Hand-over after the visit to a maker of pumps, small compressors and water supply sets.

They need a dial pressure gauge with its connection at the back, screwed straight into a port so that the dial faces the operator. There is no power at these points. Volume is 200,000 a year. This is a cheap product and price will decide the order.

What it must do:
- Show 0 to 1.6 MPa above the surrounding air, accuracy class 2.5 to EN 837-1, readable to the nearest 0.1 MPa. An empty line must plainly read as zero.
- Take 1.2 MPa all day and 1.75 MPa briefly at pump starts, and still read correctly afterwards.
- Work on water and compressed air up to 60 °C, in rooms from -20 to +50 °C. Protection IP40.
- If something inside leaks, let it out at the back, away from the reader.

What it must fit:
- A female G1/4 port to ISO 228-1, sealed by a flat washer. The EN 837-1 stem is given: 13 mm from shoulder to sealing face, then a centring spigot 5 mm in diameter and 2 mm long.
- The fitters' 14 mm open spanner, 5 mm thick, which must reach its flats with the gauge complete.
- Ports sit close together, so the body may be at most 60 mm in diameter. From its rearmost point to its front it may be at most 35 mm deep, not counting the connection.
- At most 150 g, since it hangs from its own thread on vibrating pipework.

Their workshop readjusts gauges that have drifted. They want to open the front by hand, without special tools, and close it again with the same parts.

**Design reasoning**

**What 2.5 percent means inside a 60 mm body**

The largest scale that reads naturally is about 270 degrees, so class 2.5 allows 6.75 degrees of pointer error. The sensing element has to survive 1.75 MPa without taking a set, and everything between it and the pointer must share those 6.75 degrees. The other loads are the spanner, the workshop's hands on the case, and vibration.

**Choosing what feels the pressure**

A spring-loaded piston is simple. At 16 mm diameter it pushes 1.6 x 201 = 322 N at full scale, and 2.5 percent of that is 8 N. The drag of its sliding seal is several newtons and sticks and slips, so it uses most of the error budget. A diaphragm has no drag, but if it moves only 0.5 mm, a lever that turns 30 degrees needs an arm of 0.95 mm, too short for a pivot.

A flat oval tube bent to a C has no sliding seal and moves further. I use hard-drawn phosphor bronze, 8.5 x 2.4 mm with a 0.35 mm wall, at 20 mm radius over 225 degrees. Its end should turn 4.25 degrees at 1.6 MPa. The link's pivot is 27.7 mm from the centre of that turn, so it moves 27.7 x 0.074 = 2.05 mm. I estimate 285 MPa in the wall at full scale and 312 MPa at 1.75 MPa, against a tensile strength of 560 MPa. A set starts at the lower elastic limit, so this must be tested. The tube is bent and then stress relieved in batches.

**One brass block carries everything**

At the tube's tip, 2.5 percent is 0.05 mm. If the movement stood on a thin case, a hand on the case could shift it by that much. So tube, movement and dial are all fixed to the socket, and the case is only a cover, held by two M3 screws. The spanner works on the socket's 14 mm square and its torque never enters the case.

The socket is an L: a stem on the axis, and a 16 mm wide block reaching 24 mm below it. Cut from rectangular bar it would start at about 190 g for a part of about 65 g. I hot forge it in brass CW617N, with 3 degrees of draft and 1.2 mm of stock on the stem and the seats.

Pressure enters a 3 mm bore, turns down a 2.5 mm cross drilling and reaches the tube through a 1.2 mm port. A soldered brass plug closes the drilling. The tube's root is soldered in an oval pocket, and its tip in a drawn brass cup that also carries the link.

**From 2 mm to 270 degrees**

A link acting straight on the pointer's spindle would need an arm of 2.05 / 4.71 = 0.44 mm, so a gear is needed. With a ratio of 6 the lever swings 45 degrees on a 2.6 mm arm, but the lever's eye for the link and its hub are each 1.6 mm in radius and meet at 3.2 mm. A ratio of 9 gives 30 degrees on a 3.9 mm arm. The teeth are module 0.3: ten on the pinion, and a sector cut as part of a 90-tooth wheel, on 15 mm centres.

The sector's tail is a loop that is squeezed or spread to set the span. Sector, link and plates are blanked brass. The arbor and pinion shaft are turned in nickel silver.

**Taking out the play**

The teeth have 0.08 mm of backlash, which at the pinion's 1.5 mm pitch radius is 3.1 degrees of pointer, nearly half the budget before the pivots are counted. A bronze hairspring, turned a quarter turn against itself at assembly, pushes the whole train to one side. Its torque is about 0.04 N·mm at rest and 0.16 N·mm at full scale.

With the line empty, the pointer lies on a stop pin 4 degrees above true zero, within the zero mark's cross bar. The train is slack there, and roughly the first 0.03 MPa takes the slack up. In overload the pointer runs on to the pin's other side, near 130 percent of the scale, and the sector still has teeth in mesh there.

**Stacking the depth**

The tube curves round the block's upper part, and the movement is screwed to the block's front. The dial is at 20.5 mm from the case's back, the pointer at 23 mm and the window at 25.5 mm. A 1 mm deep pressing in the case's back stiffens it and sinks the screw heads, which then stand out 1.4 mm.

**A light shell that opens by hand**

A zinc die-cast case with a 1.5 mm wall would weigh 6,290 mm² x 1.5 x 0.0066 = 62 g and take the gauge past 150 g. Drawn steel, 0.5 mm thick, weighs 25 g and suits the volume. A rolled-over bezel is secure but is destroyed by opening. I push a drawn bezel over five low ribs on the case, and both shells spring between them. I expect about 50 N to fit or remove it. The window is moulded in acrylic and centred by a skirt.

The case's square hole stands 0.4 mm clear of the socket, and the block stands off the case by 0.8 mm on three sides of the square. A leak escapes there through 3 x 14 x 0.4 = 17 mm².

**Small parts and bought parts**

Plug, rivets, pillars, stop pin and pointer hub are cold headed in brass, and the collar is turned. Dial and pointer are blanked from aluminium. Marks, figures and unit are pressed 0.15 mm deep into the dial and filled with black after the white paint. Four M1.6 x 4 and two M3 x 5 pan head screws are bought.

**Order of assembly**

1. Solder plug, tube and tip piece to the socket; wash and leak test.
2. Stake the sector on its arbor and rivet on the link. Stake the hairspring in its collar and press that on the pinion shaft.
3. Build the movement between its plates. Fix the spring's outer end and turn the pinion a quarter turn before the sector meshes.
4. Screw the movement to the socket, rivet the link to the tip piece and set the span.
5. Fit the dial, then press on the pointer at 0.8 MPa. The socket backs the rear plate around the pivot during this push.
6. Pass the stem through the case, fit its screws, lay in the window and push on the bezel.

**Check against the brief**

- Scale: met. There is a mark each 0.05 MPa, 3.1 mm apart, and the pointer rests inside the zero bar. Marks alone would give no values, so each 0.4 MPa bar has its figure, 3 mm high, and the unit MPa stands at the bottom. The 0 stands beside its bar, where the resting pointer doesn't cover it.
- Class 2.5: to be tested. I expect the linkage to stay within about 1 degree above the first 0.03 MPa.
- 1.2 MPa steady, 1.75 MPa brief: to be tested on the tube and its joints.
- Connection: met, G1/4 with the given stem: 13 mm to the sealing face, spigot 5 x 2 mm.
- Spanner: met, 5.8 mm between shoulder and screw heads for its 5 mm.
- Diameter: met, 53.3 of 60 mm. Depth: met, 30.0 of 35 mm over the screw heads.
- Mass: met, about 120 of 150 g: socket 65, case 25, bezel 9, the rest about 20.
- IP40: to be tested. The rear gap stays below 1 mm even with the case shifted in its screw holes.
- Temperatures: to be tested. Soft solder sets the limit, at about 60 °C in the medium. Water freezing in the tube can split it; the buyer must be asked whether lines stay filled below 0 °C.
- Leak to the back: met for a seeping joint, missed for a torn tube. I estimate 0.03 MPa in the case then, or 64 N on the window against the bezel's 50 N. This is not a safety-pattern gauge. Window and bezel can fly at the reader, so before release the bezel must lock positively to the case and still open by hand, and tubes notched to tear on compressed air at 1.75 MPa must show that window and bezel hold. The model doesn't have this lock yet: its bezel is still only pushed over the five ribs. What has to be worked out is a catch that fits in the 3.3 mm left around the bezel, holds well above 64 N and lets go by hand.
- Opening by hand, and closing with the same parts: to be tested. To readjust, the pointer is pulled off its taper and pressed on again, and the span loop is reached with the dial off; the hub's grip after that needs a test too.
- Vibration: to be tested, for worn teeth and pivots and a bezel creeping off its ribs.
- Price: not costed. It decides the order, so parts and assembly must be costed at 200,000 a year.

There is no restrictor against pulsation yet. Pumps and compressors pulsate, so one in the 3 mm inlet bore has to be worked out before release. Other trade-offs: the copper alloys rule out ammonia and acetylene. The acrylic must not be wiped with solvent.

design.py (build123d, millimetres) builds the pieces and their assembly, and ends with product, the parts list, where each made piece names the folder of its shop programs. Its other words: bodies: what moves as one, the first standing still; joins: how the copies of a body hold; joints: a tree, each at 0 in the pose drawn; holds_by: the pair that keeps a setting, or hand, or load; flexible: thin and springy; stops: copies that meet at the end of a range; loops: pins that close a linkage; couples: gears, screws, belts and cables; springs: their two ends; order: each copy with the way it comes from, and how far; show: about six seconds of the product at work; stands: false if it is held, hung or bolted down; mounted: what a wall, door or bench holds; set: formed after fitting; tube: a soft hose that may be pinched shut; flexes: a piece that bends as the hinge; yearly: how many are made in a year; spec: the ratings, loads, sizes and flows of such a product.

FILE: design.py
"""Back-connected Bourdon tube pressure gauge, nominal size 50, 0 to 1.6 MPa, class 2.5.

Gauge frame: z runs from the back of the case to the window; seen from the dial, x is right and y is up.
"""
from math import acos, cos, degrees, pi, radians, sin, tan

from build123d import *


# Case, bezel and window
CASE_D, CASE_H, CASE_R, SHELL_T = 52, 25.5, 1.5, 0.5
RECESS_D, RECESS_W, RECESS_DROP, RECESS_R = 25, 17.5, 20, 6  # floor of the keyhole-shaped pressing
RECESS_DEPTH, RECESS_SLOPE, RECESS_BLEND = 1, 3.5, 3
SEAT_Z = RECESS_DEPTH + SHELL_T
BEZEL_Z, BEZEL_R, BEZEL_OPENING, LIP_ANGLE = 18, 1.6, 45.6, 30
# The bezel slides over the case and is pushed home by hand, about 50 N, on ribs between which both shells spring
BEZEL_BORE, LEAD_IN, LEAD_L = 52.3, 0.2, 0.8  # a chamfer inside the mouth leads over the ribs
RIBS, RIB_R, RIB_Z, RIB_GRIP, PAINT = 5, 4, 21.5, 0.18, 0.02  # the grip is on the diameter, both shells painted
RIB_CREST, RIB_SIZING = (BEZEL_BORE + RIB_GRIP) / 2 - 2 * PAINT, 0.1  # the die flattens all crests to one circle
WINDOW_D, WINDOW_T, WINDOW_Z = 52, 1.5, CASE_H + 0.05  # it lies on the painted rim
SKIRT_D, SKIRT_T, SKIRT_L = 50.7, 1.1, 1.5  # centres the window in the case's mouth
GATE_FLAT = 0.4  # a flat on the window's rim keeps the gate's stub clear of the bezel
SCREWS = [(-4.5, -15), (4.5, -15)]  # case screws from behind, dial screws from the front
CASE_SCREW_D, CASE_SCREW_HEAD, SMALL_SCREW_D, SMALL_SCREW_HEAD = 3, (6, 2.4), 1.6, (3.2, 1.3)
CASE_SCREW_L, CASE_SCREW_HOLE, SMALL_SCREW_L, SMALL_SCREW_HOLE = 5, 3.4, 4, 1.8

# Socket: connection G1/4 B to EN 837-1, thread to ISO 228-1
SQUARE, SQUARE_HOLE, SQUARE_R, SHOULDER_Z, CORNER_ANGLE = 14, 14.8, 0.3, -7.2, 20
VENT_H, VENT_R = 0.8, 6.5  # the block stands clear of the case on three sides of the square, so that a leak blows out at the back
THREAD_D, THREAD_PITCH, STEM_L = 13.157, 1.337, 13
NECK_D, NECK_L, NOSE_D, NOSE_L, SEAL_D = 11.2, 2, 10.2, 2, 9.5
SPIGOT_D, SPIGOT_L, BORE_D = 5, 2, 3
SEAL_Z = SHOULDER_Z - STEM_L
INLET_Z = SEAL_Z - SPIGOT_L
BLOCK_W, BLOCK_TOP, BLOCK_BOTTOM, WEB_Z, DRAFT, FORGED_R = 16, 1.8, -24, 6, 3, 2
CHIN_Y, CHIN_Z, FORGING_STOCK = -18.5, 13, 1.2  # the block narrows in front of the tube
STEP_Y, LAND_Z, DIAL_Z = -12.8, 10.7, 20.5  # lands for the movement and the dial
PLATE_SCREWS = [(-4.5, -10), (4.5, -10)]
PIVOT_RELIEF = (2, 0.8)  # the land backs the rear plate round the pinion's pivot while the pointer is pressed on
CASE_TAP, SMALL_TAP = (2.5, 5.5, 7), (1.3, 4.1, 4.7)  # core drill, thread depth, hole depth
PASSAGE_D, PASSAGE_Z, BORE_END, PLUG_SEAT, PLUG_L = 2.5, 5.5, 6, 3.6, 1.9
PORT_D, PORT_L = 1.2, 4.3  # drilled on from the pocket's floor, in line with the tube's bore

# Bourdon tube: a hard-drawn flat oval that opens by TIP_SWING degrees at 1.6 MPa, with 285 MPa in its wall
TUBE_R, TUBE_W, TUBE_H, TUBE_WALL, TUBE_Z = 20, 8.5, 2.4, 0.35, 7.5
ROOT_ANGLE, TUBE_SWEEP, ROOT_L, TIP_L, TIP_SWING = 250, 225, 2, 3.2, 4.25
TIP_LIMIT = 5.46  # near 130% of the scale the pointer meets the far side of the stop pin
TIP_ANGLE = ROOT_ANGLE - TUBE_SWEEP
SOLDER_GAP = 0.1
CAP_DEPTH, CAP_R, CAP_FLANGE, LUG_L = 3.5, 0.5, 0.7, 5.3  # tip piece
CAP_FLOAT = 0.5  # it slides this far each way on the tube, and is soldered with its eye on a pin of the fixture

# Movement: 2.1 mm at the tube's tip swings the sector 30 degrees, and the pointer nine times as far
LEVER_T, LEVER_Z, EYE_D, RIVET_HOLE, LINK_HOLE, LINK_W = 0.5, 14, 3.2, 1.2, 1.7, 1.5
MODULE, PINION_TEETH, WHEEL_TEETH, SHIFT, PINION_BACKLASH, WHEEL_BACKLASH = 0.3, 10, 90, 0.4, 0.01, 0.07
SECTOR_TEETH, SPARE_TEETH, SECTOR_WINDOW, ARBOR_ANGLE, ARBOR_HOLE, SECTOR_HUB = 15, 3, 5, -20, 2, 3.2
TAIL_L, TAIL_ANGLE, LOOP_R, LOOP_L, LOOP_W = 3.9, -28, 1.5, 3.5, 1.1
PLATE_T, PLATE_GAP, PLATE_RIM, PIVOT_HOLE, PILLAR_HOLE = 0.8, 6, 2.5, 1.2, 2
PIVOT_D, SHAFT_D, END_PLAY = PIVOT_HOLE - 0.04, 1.6, 0.15
REAR_Z = LAND_Z + PLATE_T
FRONT_Z = REAR_Z + PLATE_GAP
ANCHOR_R, TAB_Y, TAB_W, TAB_H, TAB_R = 7, 3.8, 3.2, 3, 0.7  # the tab that is staked over the hairspring's outer end
HAIR_T, HAIR_W, HAIR_Z, HAIR_PITCH, HAIR_HALF_TURNS, HAIR_LEG = 0.1, 0.4, 12.9, 0.5, 12, 5.5
HAIR_PRELOAD = 90  # degrees turned against the spring at assembly, so that it urges the pointer toward zero
COLLAR_D, COLLAR_RIM, COLLAR_BORE, COLLAR_L, PRESS = 3.6, 4.1, 2, 1.5, 0.01
COLLAR_PRESS = 0.03  # this fit alone carries the hairspring's torque
TEETH_Z, TEETH_L = 13.4, 2.4

# Dial and pointer
DIAL_D, DIAL_T, DIAL_HOLE = 50, 0.5, 3.4
SCALE_R, SCALE_START, SCALE_SWEEP, DIVISIONS, ZERO_MARK = 21, 225, 270, 32, 219.5
TICK_W, TICK_SHORT, TICK_LONG, BAR_W, ZERO_BAR_L, TICK_DEPTH = 0.3, 2.2, 3.3, 0.9, 3.9, 0.15
# Figures and unit as (text, radius, angle); the 0 stands beside the zero bar, clear of the stop pin and the resting pointer
LETTERING = [("0", 18, 235), ("0.4", 13, 157.5), ("0.8", 13, 90), ("1.2", 13, 22.5), ("1.6", 13, -45), ("MPa", 19.5, 270)]
LETTER_GRID, LETTER_GAP, LETTER_W = 0.65, 1.3, 0.4  # each letter is one line on a grid four steps high; the gap is in steps
LETTERS = {
    "0": [(0, 0), (2, 0), (2, 4), (0, 4), (0, 0)],
    "1": [(0, 3), (1, 4), (1, 0)],
    "2": [(0, 4), (2, 4), (2, 2), (0, 2), (0, 0), (2, 0)],
    "4": [(1.5, 0), (1.5, 4), (0, 1.3), (2, 1.3)],
    "6": [(2, 4), (0, 4), (0, 0), (2, 0), (2, 2), (0, 2)],
    "8": [(2, 2), (0, 2), (0, 0), (2, 0), (2, 4), (0, 4), (0, 2)],
    ".": [(0, 0), (0, 0.1)],
    "M": [(0, 0), (0, 4), (1.5, 1.5), (3, 4), (3, 0)],
    "P": [(0, 0), (0, 4), (2, 4), (2, 2), (0, 2)],
    "a": [(0, 2.6), (2, 2.6), (2, 0), (0, 0), (0, 1.3), (2, 1.3)],
}
# The pointer is pressed on at 0.8 MPa, with the hairspring holding all play to one side. Vented, it lands on the pin
# 4 degrees past SCALE_START, and pivots and teeth fall slack, as drawn; the first 0.03 MPa takes that up again
POINTER_L, POINTER_TAIL, POINTER_TIP_W, POINTER_TAIL_W, POINTER_BOSS, POINTER_ANGLE = 20, 12, 0.5, 2.6, 5, 221
POINTER_T, POINTER_Z, POINTER_HOLE = 0.3, 23, 2.8
HUB_D, DIMPLE_D = 4.5, 0.9
HUB_Z, HUB_BORE, HUB_DEPTH = 20.5, 1.1, 2.2
TAPER, TAPER_L = 1 / 15, 1.5  # the hub wedges on the shaft's nose; its thin sleeve gives at about 120 N
TAPER_RUN = TAPER_L + (PIVOT_D - HUB_BORE - PRESS) / TAPER
STOP_R, STOP_D = 13.9, 1.4

# Round pieces as (diameter, length) from back to front; staked heads are drawn as set
STAKE_H, STAKE_PLAY, LINK_PLAY = 0.3, 0.1, 0.1
RIVET = [(1.7, STAKE_H), (RIVET_HOLE - STAKE_PLAY, LEVER_T), (LINK_HOLE - LINK_PLAY, LEVER_T + 2 * LINK_PLAY), (2.6, 0.5)]
PILLAR = [(2.6, 0.4), (PILLAR_HOLE - STAKE_PLAY, PLATE_T), (3, PLATE_GAP), (PILLAR_HOLE - STAKE_PLAY, PLATE_T), (2.6, 0.4)]
PIVOT = (PIVOT_D, 1.1)
SPINDLE_Z = REAR_Z + END_PLAY - PIVOT[1]
ARBOR = [PIVOT, (3, LEVER_Z - REAR_Z - END_PLAY), (ARBOR_HOLE + PRESS, LEVER_T), (2.8, STAKE_H),
         (SHAFT_D, FRONT_Z - END_PLAY - LEVER_Z - LEVER_T - STAKE_H), PIVOT]
PINION = [PIVOT, (COLLAR_BORE + COLLAR_PRESS, TEETH_Z - REAR_Z - END_PLAY), (MODULE * (PINION_TEETH + 2 + 2 * SHIFT), TEETH_L),
          (SHAFT_D, FRONT_Z - END_PLAY - TEETH_Z - TEETH_L), (PIVOT_D, HUB_Z + TAPER_L - FRONT_Z + END_PLAY)]
COLLAR = [(COLLAR_RIM, COLLAR_L - HAIR_W - STAKE_H), (COLLAR_D, HAIR_W), (COLLAR_RIM, STAKE_H)]
HUB = [(1.6, POINTER_Z - HUB_Z - STAKE_H), (3.5, STAKE_H), (POINTER_HOLE - STAKE_PLAY, POINTER_T), (HUB_D, 0.9)]
STOP_PIN = [(1.7, STAKE_H), (RIVET_HOLE - STAKE_PLAY, DIAL_T), (2.4, 0.5), (STOP_D, 2.9)]


def polar(radius, angle):
    return Vector(radius, 0).rotate(Axis.Z, angle)


CENTRES = MODULE * (PINION_TEETH + WHEEL_TEETH) / 2
ARBOR_AT = polar(CENTRES, ARBOR_ANGLE)
PILLARS_AT = [polar(11, 195), polar(CENTRES, ARBOR_ANGLE + 22)]
REAR_CORNERS = [PILLARS_AT[0], *PLATE_SCREWS, ARBOR_AT, PILLARS_AT[1], (-ANCHOR_R - TAB_W / 2, 0)]
ROOT_AT = polar(TUBE_R, ROOT_ANGLE) + polar(ROOT_L, ROOT_ANGLE + 90)
TIP_AT = polar(TUBE_R, TIP_ANGLE) + polar(TIP_L, TIP_ANGLE - 90)
CAP_AT = TIP_AT + polar(CAP_FLOAT + CAP_R / 2 - CAP_DEPTH, TIP_ANGLE - 90)
LUG_AT = CAP_AT + polar(LUG_L, TIP_ANGLE - 90)
TAIL_AT = ARBOR_AT + polar(TAIL_L, TAIL_ANGLE)
LINK = LUG_AT - TAIL_AT
LINK_L = LINK.length - LINK_PLAY  # the link is taut: each rivet bears on the far side of its hole
FLEX_AT = polar(TUBE_R * sin(radians(TUBE_SWEEP / 2)) / radians(TUBE_SWEEP / 2), ROOT_ANGLE - TUBE_SWEEP / 2)  # the tip turns about the C's centroid
POINTER_TAPER = (POINTER_TAIL_W - POINTER_TIP_W) / (POINTER_L + POINTER_TAIL)
STOP_AT = polar(STOP_R, POINTER_ANGLE) + polar((STOP_D + POINTER_TIP_W + POINTER_TAPER * (POINTER_L - STOP_R)) / 2, POINTER_ANGLE + 90)
POINTER_LIMIT = 360 - 2 * STOP_AT.get_angle(polar(1, POINTER_ANGLE))
POINTER_TRAVEL = POINTER_ANGLE - SCALE_START + SCALE_SWEEP  # from the pin to the last mark
SHOWN_SWING = TIP_SWING * POINTER_TRAVEL / SCALE_SWEEP
# The plug's outline as (diameter, z); its cone lies in the countersink of the cross drilling
PLUG_D = PASSAGE_D - SOLDER_GAP
PLUG = [(PLUG_SEAT, -0.4), (PLUG_SEAT, 0), (PLUG_D, (PLUG_SEAT - PLUG_D) / 2), (PLUG_D, PLUG_L - 0.1), (PLUG_D - 0.2, PLUG_L)]
# The stem's outline as (diameter, z), from the inlet to the corners of the square
STEM = [(SPIGOT_D - 1, INLET_Z), (SPIGOT_D, INLET_Z + 0.5), (SPIGOT_D, SEAL_Z), (SEAL_D, SEAL_Z), (NOSE_D, SEAL_Z + 0.35),
        (NOSE_D, SEAL_Z + NOSE_L), (THREAD_D, SEAL_Z + NOSE_L + 1.2), (THREAD_D, SHOULDER_Z - NECK_L - 1),
        (NECK_D, SHOULDER_Z - NECK_L), (NECK_D, SHOULDER_Z), (SQUARE - 0.4, SHOULDER_Z),
        (SQUARE + 9.6, SHOULDER_Z + 5 * tan(radians(CORNER_ANGLE)))]


def stepped(steps, edge=0.1):
    """A round piece standing on z = 0, with both ends chamfered."""
    with BuildPart() as piece:
        with BuildSketch(Plane.XZ):
            z = 0
            for diameter, length in steps:
                with Locations((0, z)):
                    Rectangle(diameter / 2, length, align=Align.MIN)
                z += length
        revolve(axis=Axis.Z)
        rims = piece.edges().filter_by(GeomType.CIRCLE).sort_by(Axis.Z)
        chamfer([rims[0], rims[-1]], edge)
    return piece.part


def tooth_gap(teeth, shift, backlash):
    """The space between two 20 degree involute teeth, on the x axis."""
    pitch_r, alpha = MODULE * teeth / 2, radians(20)
    base_r, root_r, top_r = pitch_r * cos(alpha), pitch_r + MODULE * (shift - 1.25), pitch_r + MODULE * (shift + 1.2)
    width = MODULE * (pi / 2 - 2 * shift * tan(alpha)) + backlash

    def flank(r):
        roll = acos(min(base_r / r, 1))
        return polar(r, degrees(width / (2 * pitch_r) + tan(roll) - roll - tan(alpha) + alpha))

    points = [flank(root_r + (top_r - root_r) * k / 6) for k in range(7)]
    with BuildSketch() as gap:
        with BuildLine():
            Spline(points)
            Polyline(points[-1], (top_r, 0), (root_r, 0), points[0])
        make_face()
        mirror(about=Plane.XZ)
    return gap.sketch


def keyhole(grow):
    """Outline of the pressing in the case's back, so much outside its floor."""
    with BuildSketch() as outline:
        with Locations((0, -(RECESS_DROP + grow) / 2)):
            RectangleRounded(RECESS_W + 2 * grow, RECESS_DROP + grow, RECESS_R + grow)
        Circle(RECESS_D / 2 + grow)
        waist = outline.vertices().filter_by(lambda v: v.Y < -1 and abs(Vector(v).length - RECESS_D / 2 - grow) < 0.01)
        fillet(waist, RECESS_R - grow)
    return outline.sketch


def rib(radius, length):
    """A round bar standing on z = 0, which runs out in a cone below."""
    with BuildPart() as bar:
        with BuildSketch(Plane.XZ):
            Polygon((0, length), (-radius, length), (-radius, 0), (0.4 - radius, -2), (0, -2), align=None)
        revolve(axis=Axis.Z)
    return bar.part


def case_form(inset, height=CASE_H):
    """The solid inside the case's outer skin (inset 0) or inner skin (inset SHELL_T)."""
    mouth, floor = Pos(Z=inset) * keyhole(RECESS_SLOPE), Pos(Z=inset + RECESS_DEPTH) * keyhole(0)
    with BuildPart() as form:
        with BuildSketch(Plane.XY.offset(inset)):
            Circle(CASE_D / 2 - inset)
        extrude(amount=height - inset)
        loft([mouth, floor], ruled=True, mode=Mode.SUBTRACT)
        back, sunk = form.faces().filter_by(Plane.XY).sort_by(Axis.Z)[:2]
        fillet(back.inner_wires()[0].edges() + sunk.edges(), RECESS_BLEND)
        fillet(form.faces().filter_by(Plane.XY).sort_by(Axis.Z)[0].outer_wire().edges(), CASE_R - inset)
        with Locations((0, 0, RIB_Z)), PolarLocations(RIB_CREST + RIB_SIZING - RIB_R, RIBS, 90):
            add(rib(RIB_R - inset, height - RIB_Z))
        Cylinder(RIB_CREST - inset, 3 * height, mode=Mode.INTERSECT)
    return form.part


def make_case():
    with BuildPart() as case:
        add(case_form(0))
        add(case_form(SHELL_T), mode=Mode.SUBTRACT)
        with BuildSketch():
            RectangleRounded(SQUARE_HOLE, SQUARE_HOLE, SQUARE_R)
            with Locations(SCREWS):
                Circle(CASE_SCREW_HOLE / 2)
        extrude(amount=SEAT_Z + 1, mode=Mode.SUBTRACT)
    return case.part


def bezel_form(inset, start=BEZEL_Z):
    """The solid inside the bezel's outer or inner skin; its lip slopes in and bears on the window."""
    outer, inner = BEZEL_BORE / 2 + SHELL_T - inset, BEZEL_OPENING / 2 + inset * tan(radians(LIP_ANGLE / 2))
    lip = WINDOW_Z + WINDOW_T + SHELL_T - inset
    lead = LEAD_IN * (BEZEL_Z + LEAD_L - start) / LEAD_L if inset else 0
    with BuildPart() as form:
        with BuildSketch(Plane.XZ) as section:
            Polygon((0, start), (outer + lead, start), (outer, BEZEL_Z + LEAD_L),
                    (outer, lip + (outer - inner) * tan(radians(LIP_ANGLE))), (inner, lip), (0, lip), align=None)
            fillet(section.vertices().sort_by(Axis.Y)[-1], BEZEL_R - inset)
        revolve(axis=Axis.Z)
    return form.part


def make_bezel():
    with BuildPart() as bezel:
        add(bezel_form(0))
        add(bezel_form(SHELL_T), mode=Mode.SUBTRACT)
        Hole(BEZEL_OPENING / 2)
    return bezel.part


def make_window():
    with BuildPart() as window:
        with BuildSketch():
            Circle(WINDOW_D / 2)
            split(bisect_by=Plane.YZ.offset(WINDOW_D / 2 - GATE_FLAT), keep=Keep.BOTTOM)
        extrude(amount=WINDOW_T, taper=2)
        with BuildSketch(Plane.XZ):  # skirt
            with Locations(((SKIRT_D - SKIRT_T) / 2, -SKIRT_L / 2)):
                Trapezoid(SKIRT_T, SKIRT_L, 88, rotation=180)
        revolve(axis=Axis.Z)
        fillet(window.edges().filter_by(GeomType.CIRCLE).sort_by(SortBy.RADIUS)[0], 0.5)
    return window.part


def socket_forging(stock=FORGING_STOCK):
    """The L-shaped forging, parted on x = 0, with stock on the stem and on both faces of the block."""
    half, back, front, shoulder = SQUARE / 2 + stock, SEAT_Z - stock, DIAL_Z + stock, SHOULDER_Z - stock
    with BuildPart() as forging:
        with BuildSketch(Plane.YZ) as side:
            Polygon((half, shoulder), (half, WEB_Z), (BLOCK_TOP + 2, WEB_Z), (BLOCK_TOP, LAND_Z + stock), (STEP_Y + stock, LAND_Z + stock),
                    (STEP_Y + stock, front), (CHIN_Y, front), (CHIN_Y, CHIN_Z + 1), (BLOCK_BOTTOM, CHIN_Z), (BLOCK_BOTTOM, back),
                    (-half, back), (-half, shoulder), align=None)
            fillet(side.vertices(), FORGED_R)
        extrude(amount=BLOCK_W / 2)
        draft(forging.faces().filter_by(Plane.YZ, reverse=True), Plane.YZ, DRAFT)
        fillet(forging.faces().sort_by(Axis.X)[-1].edges(), FORGED_R / 2)
        mirror(about=Plane.YZ)
        with BuildSketch(Plane.YZ) as stem:
            Polygon((0, INLET_Z - stock), (THREAD_D / 2 + stock, INLET_Z - stock + 0.5), (THREAD_D / 2 + stock, 0), (0, 0), align=None)
            fillet(stem.vertices().sort_by(Axis.Y)[1], FORGED_R)
        revolve(axis=Axis.Z)
    return forging.part


def drilled(diameter, depth, thread=0, thread_depth=0):
    """A blind hole along -z that ends in the drill's point, with its thread at the major diameter."""
    with BuildPart() as hole:
        with BuildSketch(Plane.XZ):
            Polygon((0, 0), (0, -depth - 0.3 * diameter), (diameter / 2, -depth), (diameter / 2, 0), align=None)
            if thread:
                Rectangle(thread / 2, thread_depth, align=(Align.MIN, Align.MAX))
        revolve(axis=Axis.Z)
    return hole.part


def make_socket():
    case_hole = drilled(CASE_TAP[0], CASE_TAP[2], CASE_SCREW_D, CASE_TAP[1])
    small_hole = drilled(SMALL_TAP[0], SMALL_TAP[2], SMALL_SCREW_D, SMALL_TAP[1])
    with BuildPart() as socket:
        add(socket_forging())
        with BuildSketch(Plane.XZ):  # stem
            Polygon(*[(d / 2, z) for d, z in STEM], (STEM[-1][0] / 2, INLET_Z - 3), (0, INLET_Z - 3), (0, INLET_Z), align=None)
        revolve(axis=Axis.Z, mode=Mode.SUBTRACT)
        with BuildSketch(Plane.XY.offset(SEAT_Z)):  # spanner square and seat for the case
            Circle(CASE_D / 2)
            RectangleRounded(SQUARE, SQUARE, SQUARE_R, mode=Mode.SUBTRACT)
        extrude(amount=SHOULDER_Z - SEAT_Z, mode=Mode.SUBTRACT)
        with BuildSketch(Plane.XY.offset(SEAT_Z)) as vent:
            with Locations((0, -SQUARE / 2 - VENT_R)):
                Rectangle(CASE_D, CASE_D, align=(Align.CENTER, Align.MIN))
            with Locations((0, SQUARE / 2)):
                RectangleRounded(SQUARE, CASE_D, SQUARE_R, align=(Align.CENTER, Align.MAX), mode=Mode.SUBTRACT)
            fillet(vent.vertices().group_by(Axis.Y)[0].sort_by(Axis.X)[1:3], VENT_R)
        extrude(amount=VENT_H, mode=Mode.SUBTRACT)
        split(bisect_by=Plane.XY.offset(DIAL_Z), keep=Keep.BOTTOM)
        with Locations((0, STEP_Y, LAND_Z)):  # land for the movement
            Box(CASE_D, CASE_D, CASE_H, align=(Align.CENTER, Align.MIN, Align.MIN), mode=Mode.SUBTRACT)
        with BuildSketch(Plane(ROOT_AT + (0, 0, TUBE_Z), (0, 0, 1), polar(1, ROOT_ANGLE - 90))):  # pocket for the tube
            SlotOverall(TUBE_W + 2 * SOLDER_GAP, TUBE_H + 2 * SOLDER_GAP)
        extrude(amount=2 * ROOT_L, mode=Mode.SUBTRACT)
        for mouth, outward, diameter, depth in [((0, 0, INLET_Z), (0, 0, -1), BORE_D, BORE_END - INLET_Z),  # inlet
                                                ((0, BLOCK_BOTTOM, PASSAGE_Z), (0, -1, 0), PASSAGE_D, -BLOCK_BOTTOM),  # cross drilling
                                                (ROOT_AT + (0, 0, PASSAGE_Z), polar(1, ROOT_ANGLE - 90), PORT_D, PORT_L),  # port
                                                ((0, 0, LAND_Z), (0, 0, 1), *PIVOT_RELIEF)]:
            with Locations(Plane(mouth, z_dir=outward)):
                add(drilled(diameter, depth), mode=Mode.SUBTRACT)
        with Locations(Plane((0, BLOCK_BOTTOM, PASSAGE_Z), z_dir=(0, 1, 0))):  # seat for the plug
            Cone(PLUG_SEAT / 2, 0, PLUG_SEAT / 2, align=(Align.CENTER, Align.CENTER, Align.MIN), mode=Mode.SUBTRACT)
        with Locations([Location((x, y, SEAT_Z), (180, 0, 0)) for x, y in SCREWS]):
            add(case_hole, mode=Mode.SUBTRACT)
        with Locations([(x, y, DIAL_Z) for x, y in SCREWS] + [(x, y, LAND_Z) for x, y in PLATE_SCREWS]):
            add(small_hole, mode=Mode.SUBTRACT)
    return socket.part


def make_plug():
    with BuildPart() as plug:
        with BuildSketch(Plane.XZ):
            Polygon((0, PLUG[0][1]), *[(d / 2, z) for d, z in PLUG], (0, PLUG_L), align=None)
        revolve(axis=Axis.Z)
    return plug.part


def make_bourdon_tube():
    with BuildPart() as tube:
        with BuildLine():
            Line(ROOT_AT, polar(TUBE_R, ROOT_ANGLE))
            CenterArc((0, 0), TUBE_R, ROOT_ANGLE, -TUBE_SWEEP)
            Line(polar(TUBE_R, TIP_ANGLE), TIP_AT)
        with BuildSketch(Plane(ROOT_AT, (0, 0, 1), polar(1, ROOT_ANGLE - 90))):
            SlotOverall(TUBE_W, TUBE_H)
            SlotOverall(TUBE_W - 2 * TUBE_WALL, TUBE_H - 2 * TUBE_WALL, mode=Mode.SUBTRACT)
        sweep()
    return tube.part


def cap_oval(grow):
    """The tip piece's bore, or so much outside it."""
    return SlotOverall(TUBE_W + 2 * (SOLDER_GAP + grow), TUBE_H + 2 * (SOLDER_GAP + grow))


def cap_form(grow):
    """The solid under the tip piece's inner skin (grow 0) or outer skin (grow LEVER_T): the cup, and the wall of the lug."""
    with BuildPart() as form:
        with BuildSketch(Plane.XZ) as side:
            lug = LEVER_Z - TUBE_Z + LEVER_T - grow
            Polygon((-12, -5), (12, -5), (12, 10), (lug, 10), (lug, grow), (-12, grow), align=None)
            fillet(side.vertices().sort_by_distance((lug, grow))[0], CAP_R + LEVER_T - grow)
        extrude(amount=10, both=True)
        with BuildSketch(Plane.XY.offset(grow)):
            add(cap_oval(grow))
        extrude(amount=CAP_DEPTH)
        flange, bottom = form.faces().filter_by(Plane.XY).sort_by(Axis.Z)[1:3]
        fillet(flange.inner_wires()[0].edges(), CAP_R + LEVER_T - grow)
        fillet(bottom.edges(), CAP_R + grow)
    return form.part


def make_tip_piece():
    """A drawn cup, its mouth on z = 0, that laps the tube's end all round; its flange runs on into the lug for the link."""
    with BuildPart() as tip:
        with BuildSketch():
            add(cap_oval(CAP_FLANGE))
        extrude(amount=LUG_L)
        with BuildSketch(Plane.YZ):
            SlotCenterToCenter(2 * LUG_L, EYE_D, rotation=90)
        extrude(amount=TUBE_W)
        add(cap_form(LEVER_T), mode=Mode.INTERSECT)
        add(cap_form(0), mode=Mode.SUBTRACT)
        with Locations(Plane((0, 0, LUG_L), z_dir=(1, 0, 0))):
            Hole(RIVET_HOLE / 2)
    return tip.part


def make_link():
    with BuildPart() as link:
        with BuildSketch():
            Rectangle(LINK_L, LINK_W, align=(Align.MIN, Align.CENTER))
            with Locations((0, 0), (LINK_L, 0)):
                Circle(EYE_D / 2)
                Circle(LINK_HOLE / 2, mode=Mode.SUBTRACT)
        extrude(amount=LEVER_T)
    return link.part


def make_link_rivet():
    return stepped(RIVET)


def plate_outline(corners):
    with BuildSketch() as outline:
        Polygon(*corners, align=None)
        offset(amount=PLATE_RIM)
    return outline.sketch


def plate(corners, screws=()):
    """A movement plate with a rim round its corners, two bearings and two pillar holes."""
    with BuildPart() as piece:
        with BuildSketch():
            add(plate_outline(corners))
        extrude(amount=PLATE_T)
        with Locations((0, 0), ARBOR_AT):
            Hole(PIVOT_HOLE / 2)
        with Locations(PILLARS_AT):
            Hole(PILLAR_HOLE / 2)
        for place in screws:
            with Locations(place):
                Hole(SMALL_SCREW_HOLE / 2)
    return piece.part


def make_rear_plate(tab_h=TAB_H, slot=(HAIR_T, HAIR_W)):
    """The hairspring's leg drops into the slot of the tab, which is then staked shut on it."""
    with BuildPart() as rear:
        add(plate(REAR_CORNERS, PLATE_SCREWS))
        with BuildSketch(Plane.YZ.offset(-ANCHOR_R)) as tab:
            Polygon((0, 0), (TAB_Y + PLATE_T, 0), (TAB_Y + PLATE_T, tab_h), (TAB_Y, tab_h), (TAB_Y, PLATE_T), (0, PLATE_T), align=None)
            fillet(tab.vertices().sort_by_distance((TAB_Y, PLATE_T))[0], TAB_R)
            fillet(tab.vertices().sort_by_distance((TAB_Y + PLATE_T, 0))[0], TAB_R + PLATE_T)
        extrude(amount=TAB_W / 2, both=True)
        with Locations((-ANCHOR_R, TAB_Y, HAIR_Z - HAIR_W / 2 - LAND_Z)):
            Box(slot[0], PLATE_T, slot[1], align=(Align.CENTER, Align.MIN, Align.MIN), mode=Mode.SUBTRACT)
    return rear.part


def make_front_plate():
    return plate([PILLARS_AT[0], ARBOR_AT, PILLARS_AT[1], (0, 0)])


def make_pillar():
    return stepped(PILLAR)


def sector_blank():
    """Fan, hub and the tail's loop, which is squeezed or spread to set the span."""
    pitch, rim = 360 / WHEEL_TEETH, MODULE * (WHEEL_TEETH / 2 + 1 - SHIFT)
    first, fan = ARBOR_ANGLE + 180 + SPARE_TEETH * pitch, SECTOR_TEETH * pitch
    with BuildSketch() as blank:
        with BuildLine():
            arc = CenterArc((0, 0), rim, first - fan, fan)
            Polyline(arc @ 1, polar(1, first + 90), polar(1, first - fan - 90), arc @ 0)
        make_face()
        with Locations(Rot(Z=TAIL_ANGLE) * Pos(TAIL_L - LOOP_R, 0)):
            SlotCenterToCenter(2 * LOOP_L, 2 * LOOP_R + LOOP_W, rotation=90)
            SlotCenterToCenter(2 * LOOP_L, 2 * LOOP_R - LOOP_W, rotation=90, mode=Mode.SUBTRACT)
            Rectangle(2 * LOOP_R + LOOP_W, 2 * LOOP_L, align=(Align.CENTER, Align.MIN), mode=Mode.SUBTRACT)
        Circle(SECTOR_HUB / 2)
        with Locations(polar(TAIL_L, TAIL_ANGLE)):
            Circle(EYE_D / 2)
            Circle(RIVET_HOLE / 2, mode=Mode.SUBTRACT)
        with Locations(polar(0.63 * rim, first - fan / 2)):  # lightening hole
            Circle(SECTOR_WINDOW / 2, mode=Mode.SUBTRACT)
    return blank.sketch


def make_sector():
    pitch = 360 / WHEEL_TEETH
    with BuildPart() as sector:
        with BuildSketch():
            add(sector_blank())
            with PolarLocations(0, SECTOR_TEETH + 1, ARBOR_ANGLE + 180 + SPARE_TEETH * pitch, -SECTOR_TEETH * pitch, endpoint=True):
                add(tooth_gap(WHEEL_TEETH, -SHIFT, WHEEL_BACKLASH), mode=Mode.SUBTRACT)
        extrude(amount=LEVER_T)
        Hole(ARBOR_HOLE / 2)
    return sector.part


def make_arbor():
    return stepped(ARBOR)


def make_pinion_shaft():
    with BuildPart() as pinion:
        add(stepped(PINION, 0.05))
        with BuildSketch(Plane.XZ):  # tapered nose
            end = HUB_Z + TAPER_L - SPINDLE_Z
            Polygon((PIVOT_D / 2, end - TAPER_RUN), (PIVOT_D, end), ((PIVOT_D - TAPER * TAPER_RUN) / 2, end), align=None)
        revolve(axis=Axis.Z, mode=Mode.SUBTRACT)
        with BuildSketch(Plane.XY.offset(TEETH_Z - SPINDLE_Z)):
            with PolarLocations(0, PINION_TEETH, 180 / PINION_TEETH):
                add(tooth_gap(PINION_TEETH, SHIFT, PINION_BACKLASH))
        extrude(amount=TEETH_L, mode=Mode.SUBTRACT)
    return pinion.part


def make_collar(steps=COLLAR):
    """Its front rim is staked over the hairspring's first half turn."""
    with BuildPart() as collar:
        add(stepped(steps))
        with Locations(collar.faces().sort_by(Axis.Z)[-1]):
            CounterSinkHole(COLLAR_BORE / 2, COLLAR_BORE / 2 + 0.1, counter_sink_angle=90)
    return collar.part


def hair_radii():
    """Half turns of the hairspring: the first hugs the collar, the last swings out to the tab."""
    radii = [(COLLAR_D + HAIR_T) / 2 + k * HAIR_PITCH / 2 for k in range(HAIR_HALF_TURNS)]
    return radii + [(radii[-1] + HAIR_PITCH / 2 + ANCHOR_R) / 2]


def make_hairspring():
    with BuildPart() as spring:
        with BuildLine():
            x = hair_radii()[0]
            for k, radius in enumerate(hair_radii()):
                x = (CenterArc((x - radius * (-1) ** k, 0), radius, 180 * k, -180) @ 1).X
            Line((x, 0), (x, HAIR_LEG))
        with BuildSketch(Plane((hair_radii()[0], 0), (1, 0, 0), (0, -1, 0))):
            Rectangle(HAIR_T, HAIR_W)
        sweep()
    return spring.part


def tick(length, width):
    """An engraved mark that runs inward from the origin: one V-groove, or several side by side."""
    flanks = 2 * round(width / TICK_W)
    with BuildPart() as mark:
        with BuildSketch(Plane.YZ):
            Polygon(*[(width * (k / flanks - 0.5), -TICK_DEPTH if k % 2 else -0.01) for k in range(flanks + 1)],
                    (width / 2, DIAL_T), (-width / 2, DIAL_T), align=None)
        extrude(amount=-length)
    return mark.part


def scale_marks():
    """The scale: a tick each 0.05 MPa, a bar each 0.4 MPa, and a cross bar at zero."""
    angles = [ZERO_MARK] + [SCALE_START - k * SCALE_SWEEP / DIVISIONS for k in range(1, DIVISIONS + 1)]
    with BuildPart() as marks:
        for chosen, inset, length, width in [(angles[1::2], 0, TICK_SHORT, TICK_W), (angles[::2], 0, TICK_LONG, TICK_W),
                                             (angles[::8], TICK_SHORT, TICK_SHORT, BAR_W), (angles[:1], TICK_SHORT, BAR_W, ZERO_BAR_L)]:
            with Locations([Rot(Z=angle) * Pos(SCALE_R - inset, 0, DIAL_T) for angle in chosen]):
                add(tick(length, width))
    return marks.part


def lettering():
    """The scale's figures and its unit, in straight strokes as deep as the marks."""
    with BuildPart() as letters:
        with BuildSketch(Plane.XY.offset(DIAL_T - TICK_DEPTH)):
            for text, radius, angle in LETTERING:
                widths = [max(x for x, _ in LETTERS[letter]) for letter in text]
                start = polar(radius, angle) - Vector(sum(widths) + LETTER_GAP * (len(text) - 1), 4) * (LETTER_GRID / 2)
                for letter, width in zip(text, widths):
                    corners = [start + Vector(x, y) * LETTER_GRID for x, y in LETTERS[letter]]
                    for a, b in zip(corners, corners[1:]):
                        along = (b - a).normalized() * (LETTER_W / 2)
                        across = along.rotate(Axis.Z, 90)
                        Polygon(a - along - across, b + along - across, b + along + across, a - along + across, align=None)
                    start = start + Vector(width + LETTER_GAP, 0) * LETTER_GRID
        extrude(amount=DIAL_T)
    return letters.part


def make_dial():
    with BuildPart() as dial:
        with BuildSketch():
            Circle(DIAL_D / 2)
        extrude(amount=DIAL_T)
        Hole(DIAL_HOLE / 2)
        with Locations(SCREWS):
            Hole(SMALL_SCREW_HOLE / 2)
        with Locations(STOP_AT):
            Hole(RIVET_HOLE / 2)
        add(scale_marks(), mode=Mode.SUBTRACT)
        add(lettering(), mode=Mode.SUBTRACT)
    return dial.part


def make_stop_pin():
    return stepped(STOP_PIN, 0.2)


def make_pointer():
    with BuildPart() as pointer:
        with BuildSketch() as blade:
            Polygon((-POINTER_TAIL, POINTER_TAIL_W / 2), (-POINTER_TAIL, -POINTER_TAIL_W / 2),
                    (POINTER_L, -POINTER_TIP_W / 2), (POINTER_L, POINTER_TIP_W / 2), align=None)
            fillet(blade.vertices(), 0.2)
            Circle(POINTER_BOSS / 2)
        extrude(amount=POINTER_T)
        Hole(POINTER_HOLE / 2)
    return pointer.part


def make_pointer_hub(steps=HUB):
    with BuildPart() as hub:
        add(stepped(steps))
        with Locations((0, 0, HUB_DEPTH / 2)):
            Cone(HUB_BORE / 2, (HUB_BORE - TAPER * HUB_DEPTH) / 2, HUB_DEPTH, mode=Mode.SUBTRACT)
        with Locations(hub.faces().sort_by(Axis.Z)[-1]):
            Cone(0, DIMPLE_D / 2, 0.3 * DIMPLE_D, align=(Align.CENTER, Align.CENTER, Align.MAX), mode=Mode.SUBTRACT)
    return hub.part


def pan_screw(diameter, length, head, height, slot=0):
    """A pan head screw with a cross recess, bearing on z = 0."""
    with BuildPart() as screw:
        with BuildSketch(Plane.XZ):
            with BuildLine():
                side = Polyline((0, height), (0, -length), (0.38 * diameter, -length), (diameter / 2, 0.12 * diameter - length),
                                (diameter / 2, 0), (head / 2, 0), (head / 2, 0.55 * height))
                TangentArc(side @ 0, side @ 1, tangent=(1, 0))
            make_face()
        revolve(axis=Axis.Z)
        for plane in (Plane.XZ, Plane.YZ):
            with BuildSketch(plane):
                Polygon((-0.3 * head, height), (-0.08 * head, 0.25 * height), (0.08 * head, 0.25 * height), (0.3 * head, height), (0, 2 * height), align=None)
            extrude(amount=0.07 * head, both=True, mode=Mode.SUBTRACT)
        if slot:
            with Locations((0, 0, height)):
                Box(2 * head, slot, 1.1 * height, mode=Mode.SUBTRACT)
    return screw.part


def make_case_screw():
    return pan_screw(CASE_SCREW_D, CASE_SCREW_L, *CASE_SCREW_HEAD, slot=0.7)


def make_small_screw():
    return pan_screw(SMALL_SCREW_D, SMALL_SCREW_L, *SMALL_SCREW_HEAD)


GAUGE = Plane((0, 0, BEZEL_BORE / 2 + SHELL_T), x_dir=(0, -1, 0), z_dir=(-1, 0, 0))
FRONT, BACK = [-1, 0, 0], [1, 0, 0]


def place(z=0, at=(0, 0), turn=0):
    return GAUGE.location * Location(Vector(at) + (0, 0, z), (0, 0, turn))


def point(z, at=(0, 0)):
    return list(place(z, at).position)


def way(angle):
    return list(GAUGE.from_local_coords(polar(1, angle)) - GAUGE.origin)


if __name__ == "__main__":
    rivet, pillar, case_screw, small_screw = make_link_rivet(), make_pillar(), make_case_screw(), make_small_screw()
    assembly = Compound(children=[
        place() * make_socket(),  # Socket-1
        place(PASSAGE_Z, (0, BLOCK_BOTTOM)) * Rot(X=-90) * make_plug(),  # Plug-1
        place(TUBE_Z) * make_bourdon_tube(),  # Bourdon tube-1
        place(TUBE_Z, CAP_AT, TIP_ANGLE + 90) * Rot(Y=-90) * make_tip_piece(),  # Tip piece-1
        place(LEVER_Z + LEVER_T + LINK_PLAY, TAIL_AT + LINK.normalized() * LINK_PLAY / 2, LINK.get_angle(Vector(1, 0))) * make_link(),  # Link-1
        *[place(LEVER_Z - STAKE_H, at) * rivet for at in (LUG_AT, TAIL_AT)],  # Link rivet
        place(LEVER_Z, ARBOR_AT) * make_sector(),  # Sector-1
        place(SPINDLE_Z, ARBOR_AT) * make_arbor(),  # Arbor-1
        place(SPINDLE_Z, turn=ARBOR_ANGLE) * make_pinion_shaft(),  # Pinion shaft-1
        place(TEETH_Z - COLLAR_L) * make_collar(),  # Collar-1
        place(HAIR_Z) * make_hairspring(),  # Hairspring-1
        place(LAND_Z) * make_rear_plate(),  # Rear plate-1
        *[place(LAND_Z - PILLAR[0][1], at) * pillar for at in PILLARS_AT],  # Pillar
        place(FRONT_Z) * make_front_plate(),  # Front plate-1
        *[place(REAR_Z, at) * small_screw for at in PLATE_SCREWS],  # Movement screw
        place(DIAL_Z) * make_dial(),  # Dial-1
        place(DIAL_Z - STAKE_H, STOP_AT) * make_stop_pin(),  # Stop pin-1
        *[place(DIAL_Z + DIAL_T, at, 30) * small_screw for at in SCREWS],  # Dial screw
        place(POINTER_Z, turn=POINTER_ANGLE) * make_pointer(),  # Pointer-1
        place(HUB_Z) * make_pointer_hub(),  # Pointer hub-1
        place() * make_case(),  # Case-1
        *[place(RECESS_DEPTH, at, 30) * Rot(X=180) * case_screw for at in SCREWS],  # Case screw
        place(WINDOW_Z) * make_window(),  # Window-1
        place() * make_bezel(),  # Bezel-1
    ])

product = {
    "name": "Back-connected Bourdon tube pressure gauge 50, 0 to 1.6 MPa",
    "yearly": 200000,
    "pieces": {
        "Socket": {"folder": "socket", "material": "brass CW617N", "finish": "brass"},
        "Plug": {"folder": "plug", "material": "brass C260", "finish": "brass"},
        "Bourdon tube": {"folder": "bourdon_tube", "material": "phosphor bronze", "finish": "bronze", "flexible": True},
        "Tip piece": {"folder": "tip_piece", "material": "brass C260", "finish": "brass"},
        "Link": {"folder": "link", "material": "brass C260", "finish": "brass"},
        "Link rivet": {"folder": "link_rivet", "material": "brass C260", "finish": "brass", "set": True},
        "Sector": {"folder": "sector", "material": "brass C260", "finish": "brass"},
        "Arbor": {"folder": "arbor", "material": "nickel silver", "finish": "nickel silver", "set": True},
        "Pinion shaft": {"folder": "pinion_shaft", "material": "nickel silver", "finish": "nickel silver"},
        "Collar": {"folder": "collar", "material": "brass C260", "finish": "brass", "set": True},
        "Hairspring": {"folder": "hairspring", "material": "phosphor bronze", "finish": "bronze", "flexible": True},
        "Rear plate": {"folder": "rear_plate", "material": "brass C260", "finish": "brass", "set": True},
        "Pillar": {"folder": "pillar", "material": "brass C260", "finish": "brass", "set": True},
        "Front plate": {"folder": "front_plate", "material": "brass C260", "finish": "brass"},
        "Dial": {"folder": "dial", "material": "aluminium 5052-H32", "finish": "white paint"},
        "Stop pin": {"folder": "stop_pin", "material": "brass C260", "finish": "nickel", "set": True},
        "Pointer": {"folder": "pointer", "material": "aluminium 5052-H32", "finish": "black paint"},
        "Pointer hub": {"folder": "pointer_hub", "material": "brass C260", "finish": "brass", "set": True},
        "Case": {"folder": "case", "material": "steel DC01", "finish": "black paint"},
        "Window": {"folder": "window", "material": "acrylic", "finish": "clear"},
        "Bezel": {"folder": "bezel", "material": "steel DC01", "finish": "black paint"},
        "Movement screw": {"bought": "ISO7045 M1.6x4"},
        "Dial screw": {"bought": "ISO7045 M1.6x4", "finish": "nickel"},
        "Case screw": {"bought": "pan head screw M3 x 5, head to DIN 7985, cross recess and slot", "material": "steel", "finish": "nickel",
                       "threads": [{"male": True, "d": CASE_SCREW_D, "pitch": 0.5, "from": [0, 0, 0], "to": [0, 0, -CASE_SCREW_L]}]},
    },
    "bodies": {
        "frame": ["Socket-1"],
        "tip": ["Tip piece-1", "Link rivet-1"],
        "link": ["Link-1"],
        "sector": ["Sector-1", "Arbor-1", "Link rivet-2"],
        "pointer": ["Pinion shaft-1", "Collar-1", "Pointer hub-1", "Pointer-1"],
    },
    "joins": [
        ["Plug-1", "Socket-1", "solder"], ["Bourdon tube-1", "Socket-1", "solder"], ["Tip piece-1", "Bourdon tube-1", "solder"],  # soft solder
        ["Link rivet-1", "Tip piece-1", "stake"], ["Link rivet-2", "Sector-1", "stake"], ["Arbor-1", "Sector-1", "stake"],
        *[[post, sheet, "stake"] for post in ("Pillar-1", "Pillar-2") for sheet in ("Rear plate-1", "Front plate-1")],
        # The hairspring's inner end is staked in the collar; it links two bodies, so it stands under springs
        ["Collar-1", "Pinion shaft-1", "press"], ["Rear plate-1", "Hairspring-1", "stake"],
        ["Stop pin-1", "Dial-1", "stake"], ["Pointer hub-1", "Pointer-1", "stake"], ["Pointer hub-1", "Pinion shaft-1", "press"],
        ["Bezel-1", "Case-1", "press"],
    ],
    "joints": [
        # The tube uncurls along its whole length
        {"name": "tube", "type": "hinge", "on": "frame", "moves": "tip", "at": point(TUBE_Z, FLEX_AT), "axis": FRONT,
         "range": [0, TIP_LIMIT], "flexes": "Bourdon tube-1", "holds_by": "load"},
        {"name": "link", "type": "hinge", "on": "tip", "moves": "link", "at": point(LEVER_Z + LEVER_T, LUG_AT), "axis": FRONT},
        {"name": "sector", "type": "hinge", "on": "frame", "moves": "sector", "at": point(LEVER_Z, ARBOR_AT), "axis": FRONT},
        {"name": "pointer", "type": "hinge", "on": "frame", "moves": "pointer", "at": point(LEVER_Z), "axis": BACK,
         "range": [0, POINTER_LIMIT], "holds_by": "load"},
    ],
    "loops": [{"between": ["link", "sector"], "at": point(LEVER_Z + LEVER_T, TAIL_AT), "axis": FRONT}],
    "couples": [{"follows": "pointer", "drive": "sector", "ratio": WHEEL_TEETH / PINION_TEETH, "between": ["Pinion shaft-1", "Sector-1"]}],
    "stops": [{"joint": "pointer", "at": end, "between": ["Pointer-1", "Stop pin-1"]} for end in (0, POINTER_LIMIT)],
    "springs": [{"copy": "Hairspring-1", "from": ["frame", point(HAIR_Z, (-ANCHOR_R, TAB_Y))],
                 "to": ["pointer", point(HAIR_Z, (COLLAR_D / 2, 0))]}],
    "order": [
        {"put": ["Socket-1"]},
        {"put": ["Plug-1"], "from": way(-90), "travel": 6},
        {"put": ["Bourdon tube-1"], "path": [[5 * v for v in way(ROOT_ANGLE - 90)], [-30, 0, 0]]},
        {"put": ["Tip piece-1"], "from": way(TIP_ANGLE - 90), "travel": 6},
        {"group": "sector", "steps": [
            {"put": ["Sector-1"]},
            {"put": ["Arbor-1"], "from": BACK, "travel": 10},
            {"put": ["Link-1"], "from": FRONT, "travel": 10},
            {"put": ["Link rivet-2"], "from": FRONT, "travel": 10}]},
        {"group": "pinion", "steps": [
            {"put": ["Hairspring-1"]},
            {"put": ["Collar-1"], "from": BACK, "travel": 5},
            {"put": ["Pinion shaft-1"], "from": FRONT, "travel": 10}]},
        {"group": "movement", "steps": [
            {"put": ["Rear plate-1"]},
            {"put": ["Pillar-1", "Pillar-2"], "from": FRONT, "travel": 15},
            # The spring's leg is staked in the tab, and the pinion wound by HAIR_PRELOAD before the sector meshes
            {"put": ["@pinion"], "from": FRONT, "travel": 15},
            {"put": ["@sector"], "from": FRONT, "travel": 15},
            {"put": ["Front plate-1"], "from": FRONT, "travel": 15}]},
        {"put": ["@movement"], "from": FRONT, "travel": 20},
        {"put": ["Movement screw-1", "Movement screw-2"], "from": FRONT, "travel": 12},
        {"put": ["Link rivet-1"], "from": FRONT, "travel": 12},  # squeezed with pliers, so that the lug takes no load
        {"group": "dial", "steps": [{"put": ["Dial-1"]}, {"put": ["Stop pin-1"], "from": FRONT, "travel": 5}]},
        {"put": ["@dial"], "from": FRONT, "travel": 10},
        {"put": ["Dial screw-1", "Dial screw-2"], "from": FRONT, "travel": 10},
        {"group": "pointer", "steps": [{"put": ["Pointer-1"]}, {"put": ["Pointer hub-1"], "from": FRONT, "travel": 6}]},
        {"put": ["@pointer"], "from": FRONT, "travel": 8},  # on the middle mark, at 0.8 MPa
        {"put": ["Case-1"], "from": BACK, "travel": 50},
        {"put": ["Case screw-1", "Case screw-2"], "from": BACK, "travel": 30},
        {"put": ["Window-1"], "from": FRONT, "travel": 5},
        {"put": ["Bezel-1"], "from": FRONT, "travel": 15},
    ],
    "show": [{"move": {"tube": SHOWN_SWING / 2}, "seconds": 1.5}, {"move": {"tube": SHOWN_SWING}, "seconds": 2},
             {"move": {"tube": 0}, "seconds": 2.5}],
    "stands": False,
    "mounted": ["Socket-1"],
    "spec": {
        "mates": [["Socket-1", "G1/4"]],
        "bar": 16, "range_c": [-25, 60], "ip": 40, "grams": 120,
        "wetted": ["Socket-1", "Plug-1", "Bourdon tube-1", "Tip piece-1"], "meets": ["water", "air"],
        "loads": [{"in": "Bourdon tube-1", "bar": 16}, {"in": "Socket-1", "bar": 16}],
        # The passage is a dead end: "out" is the closed tip that the pressure must reach
        "flows": [{"of": "water", "bar": 16, "in": point(INLET_Z + 1), "out": point(TUBE_Z, polar(TUBE_R, TIP_ANGLE)), "bore": 1}],
        "work": [{"drive": "tube", "by": "fluid", "out": "pointer", "travel": POINTER_TRAVEL}],
    },
}
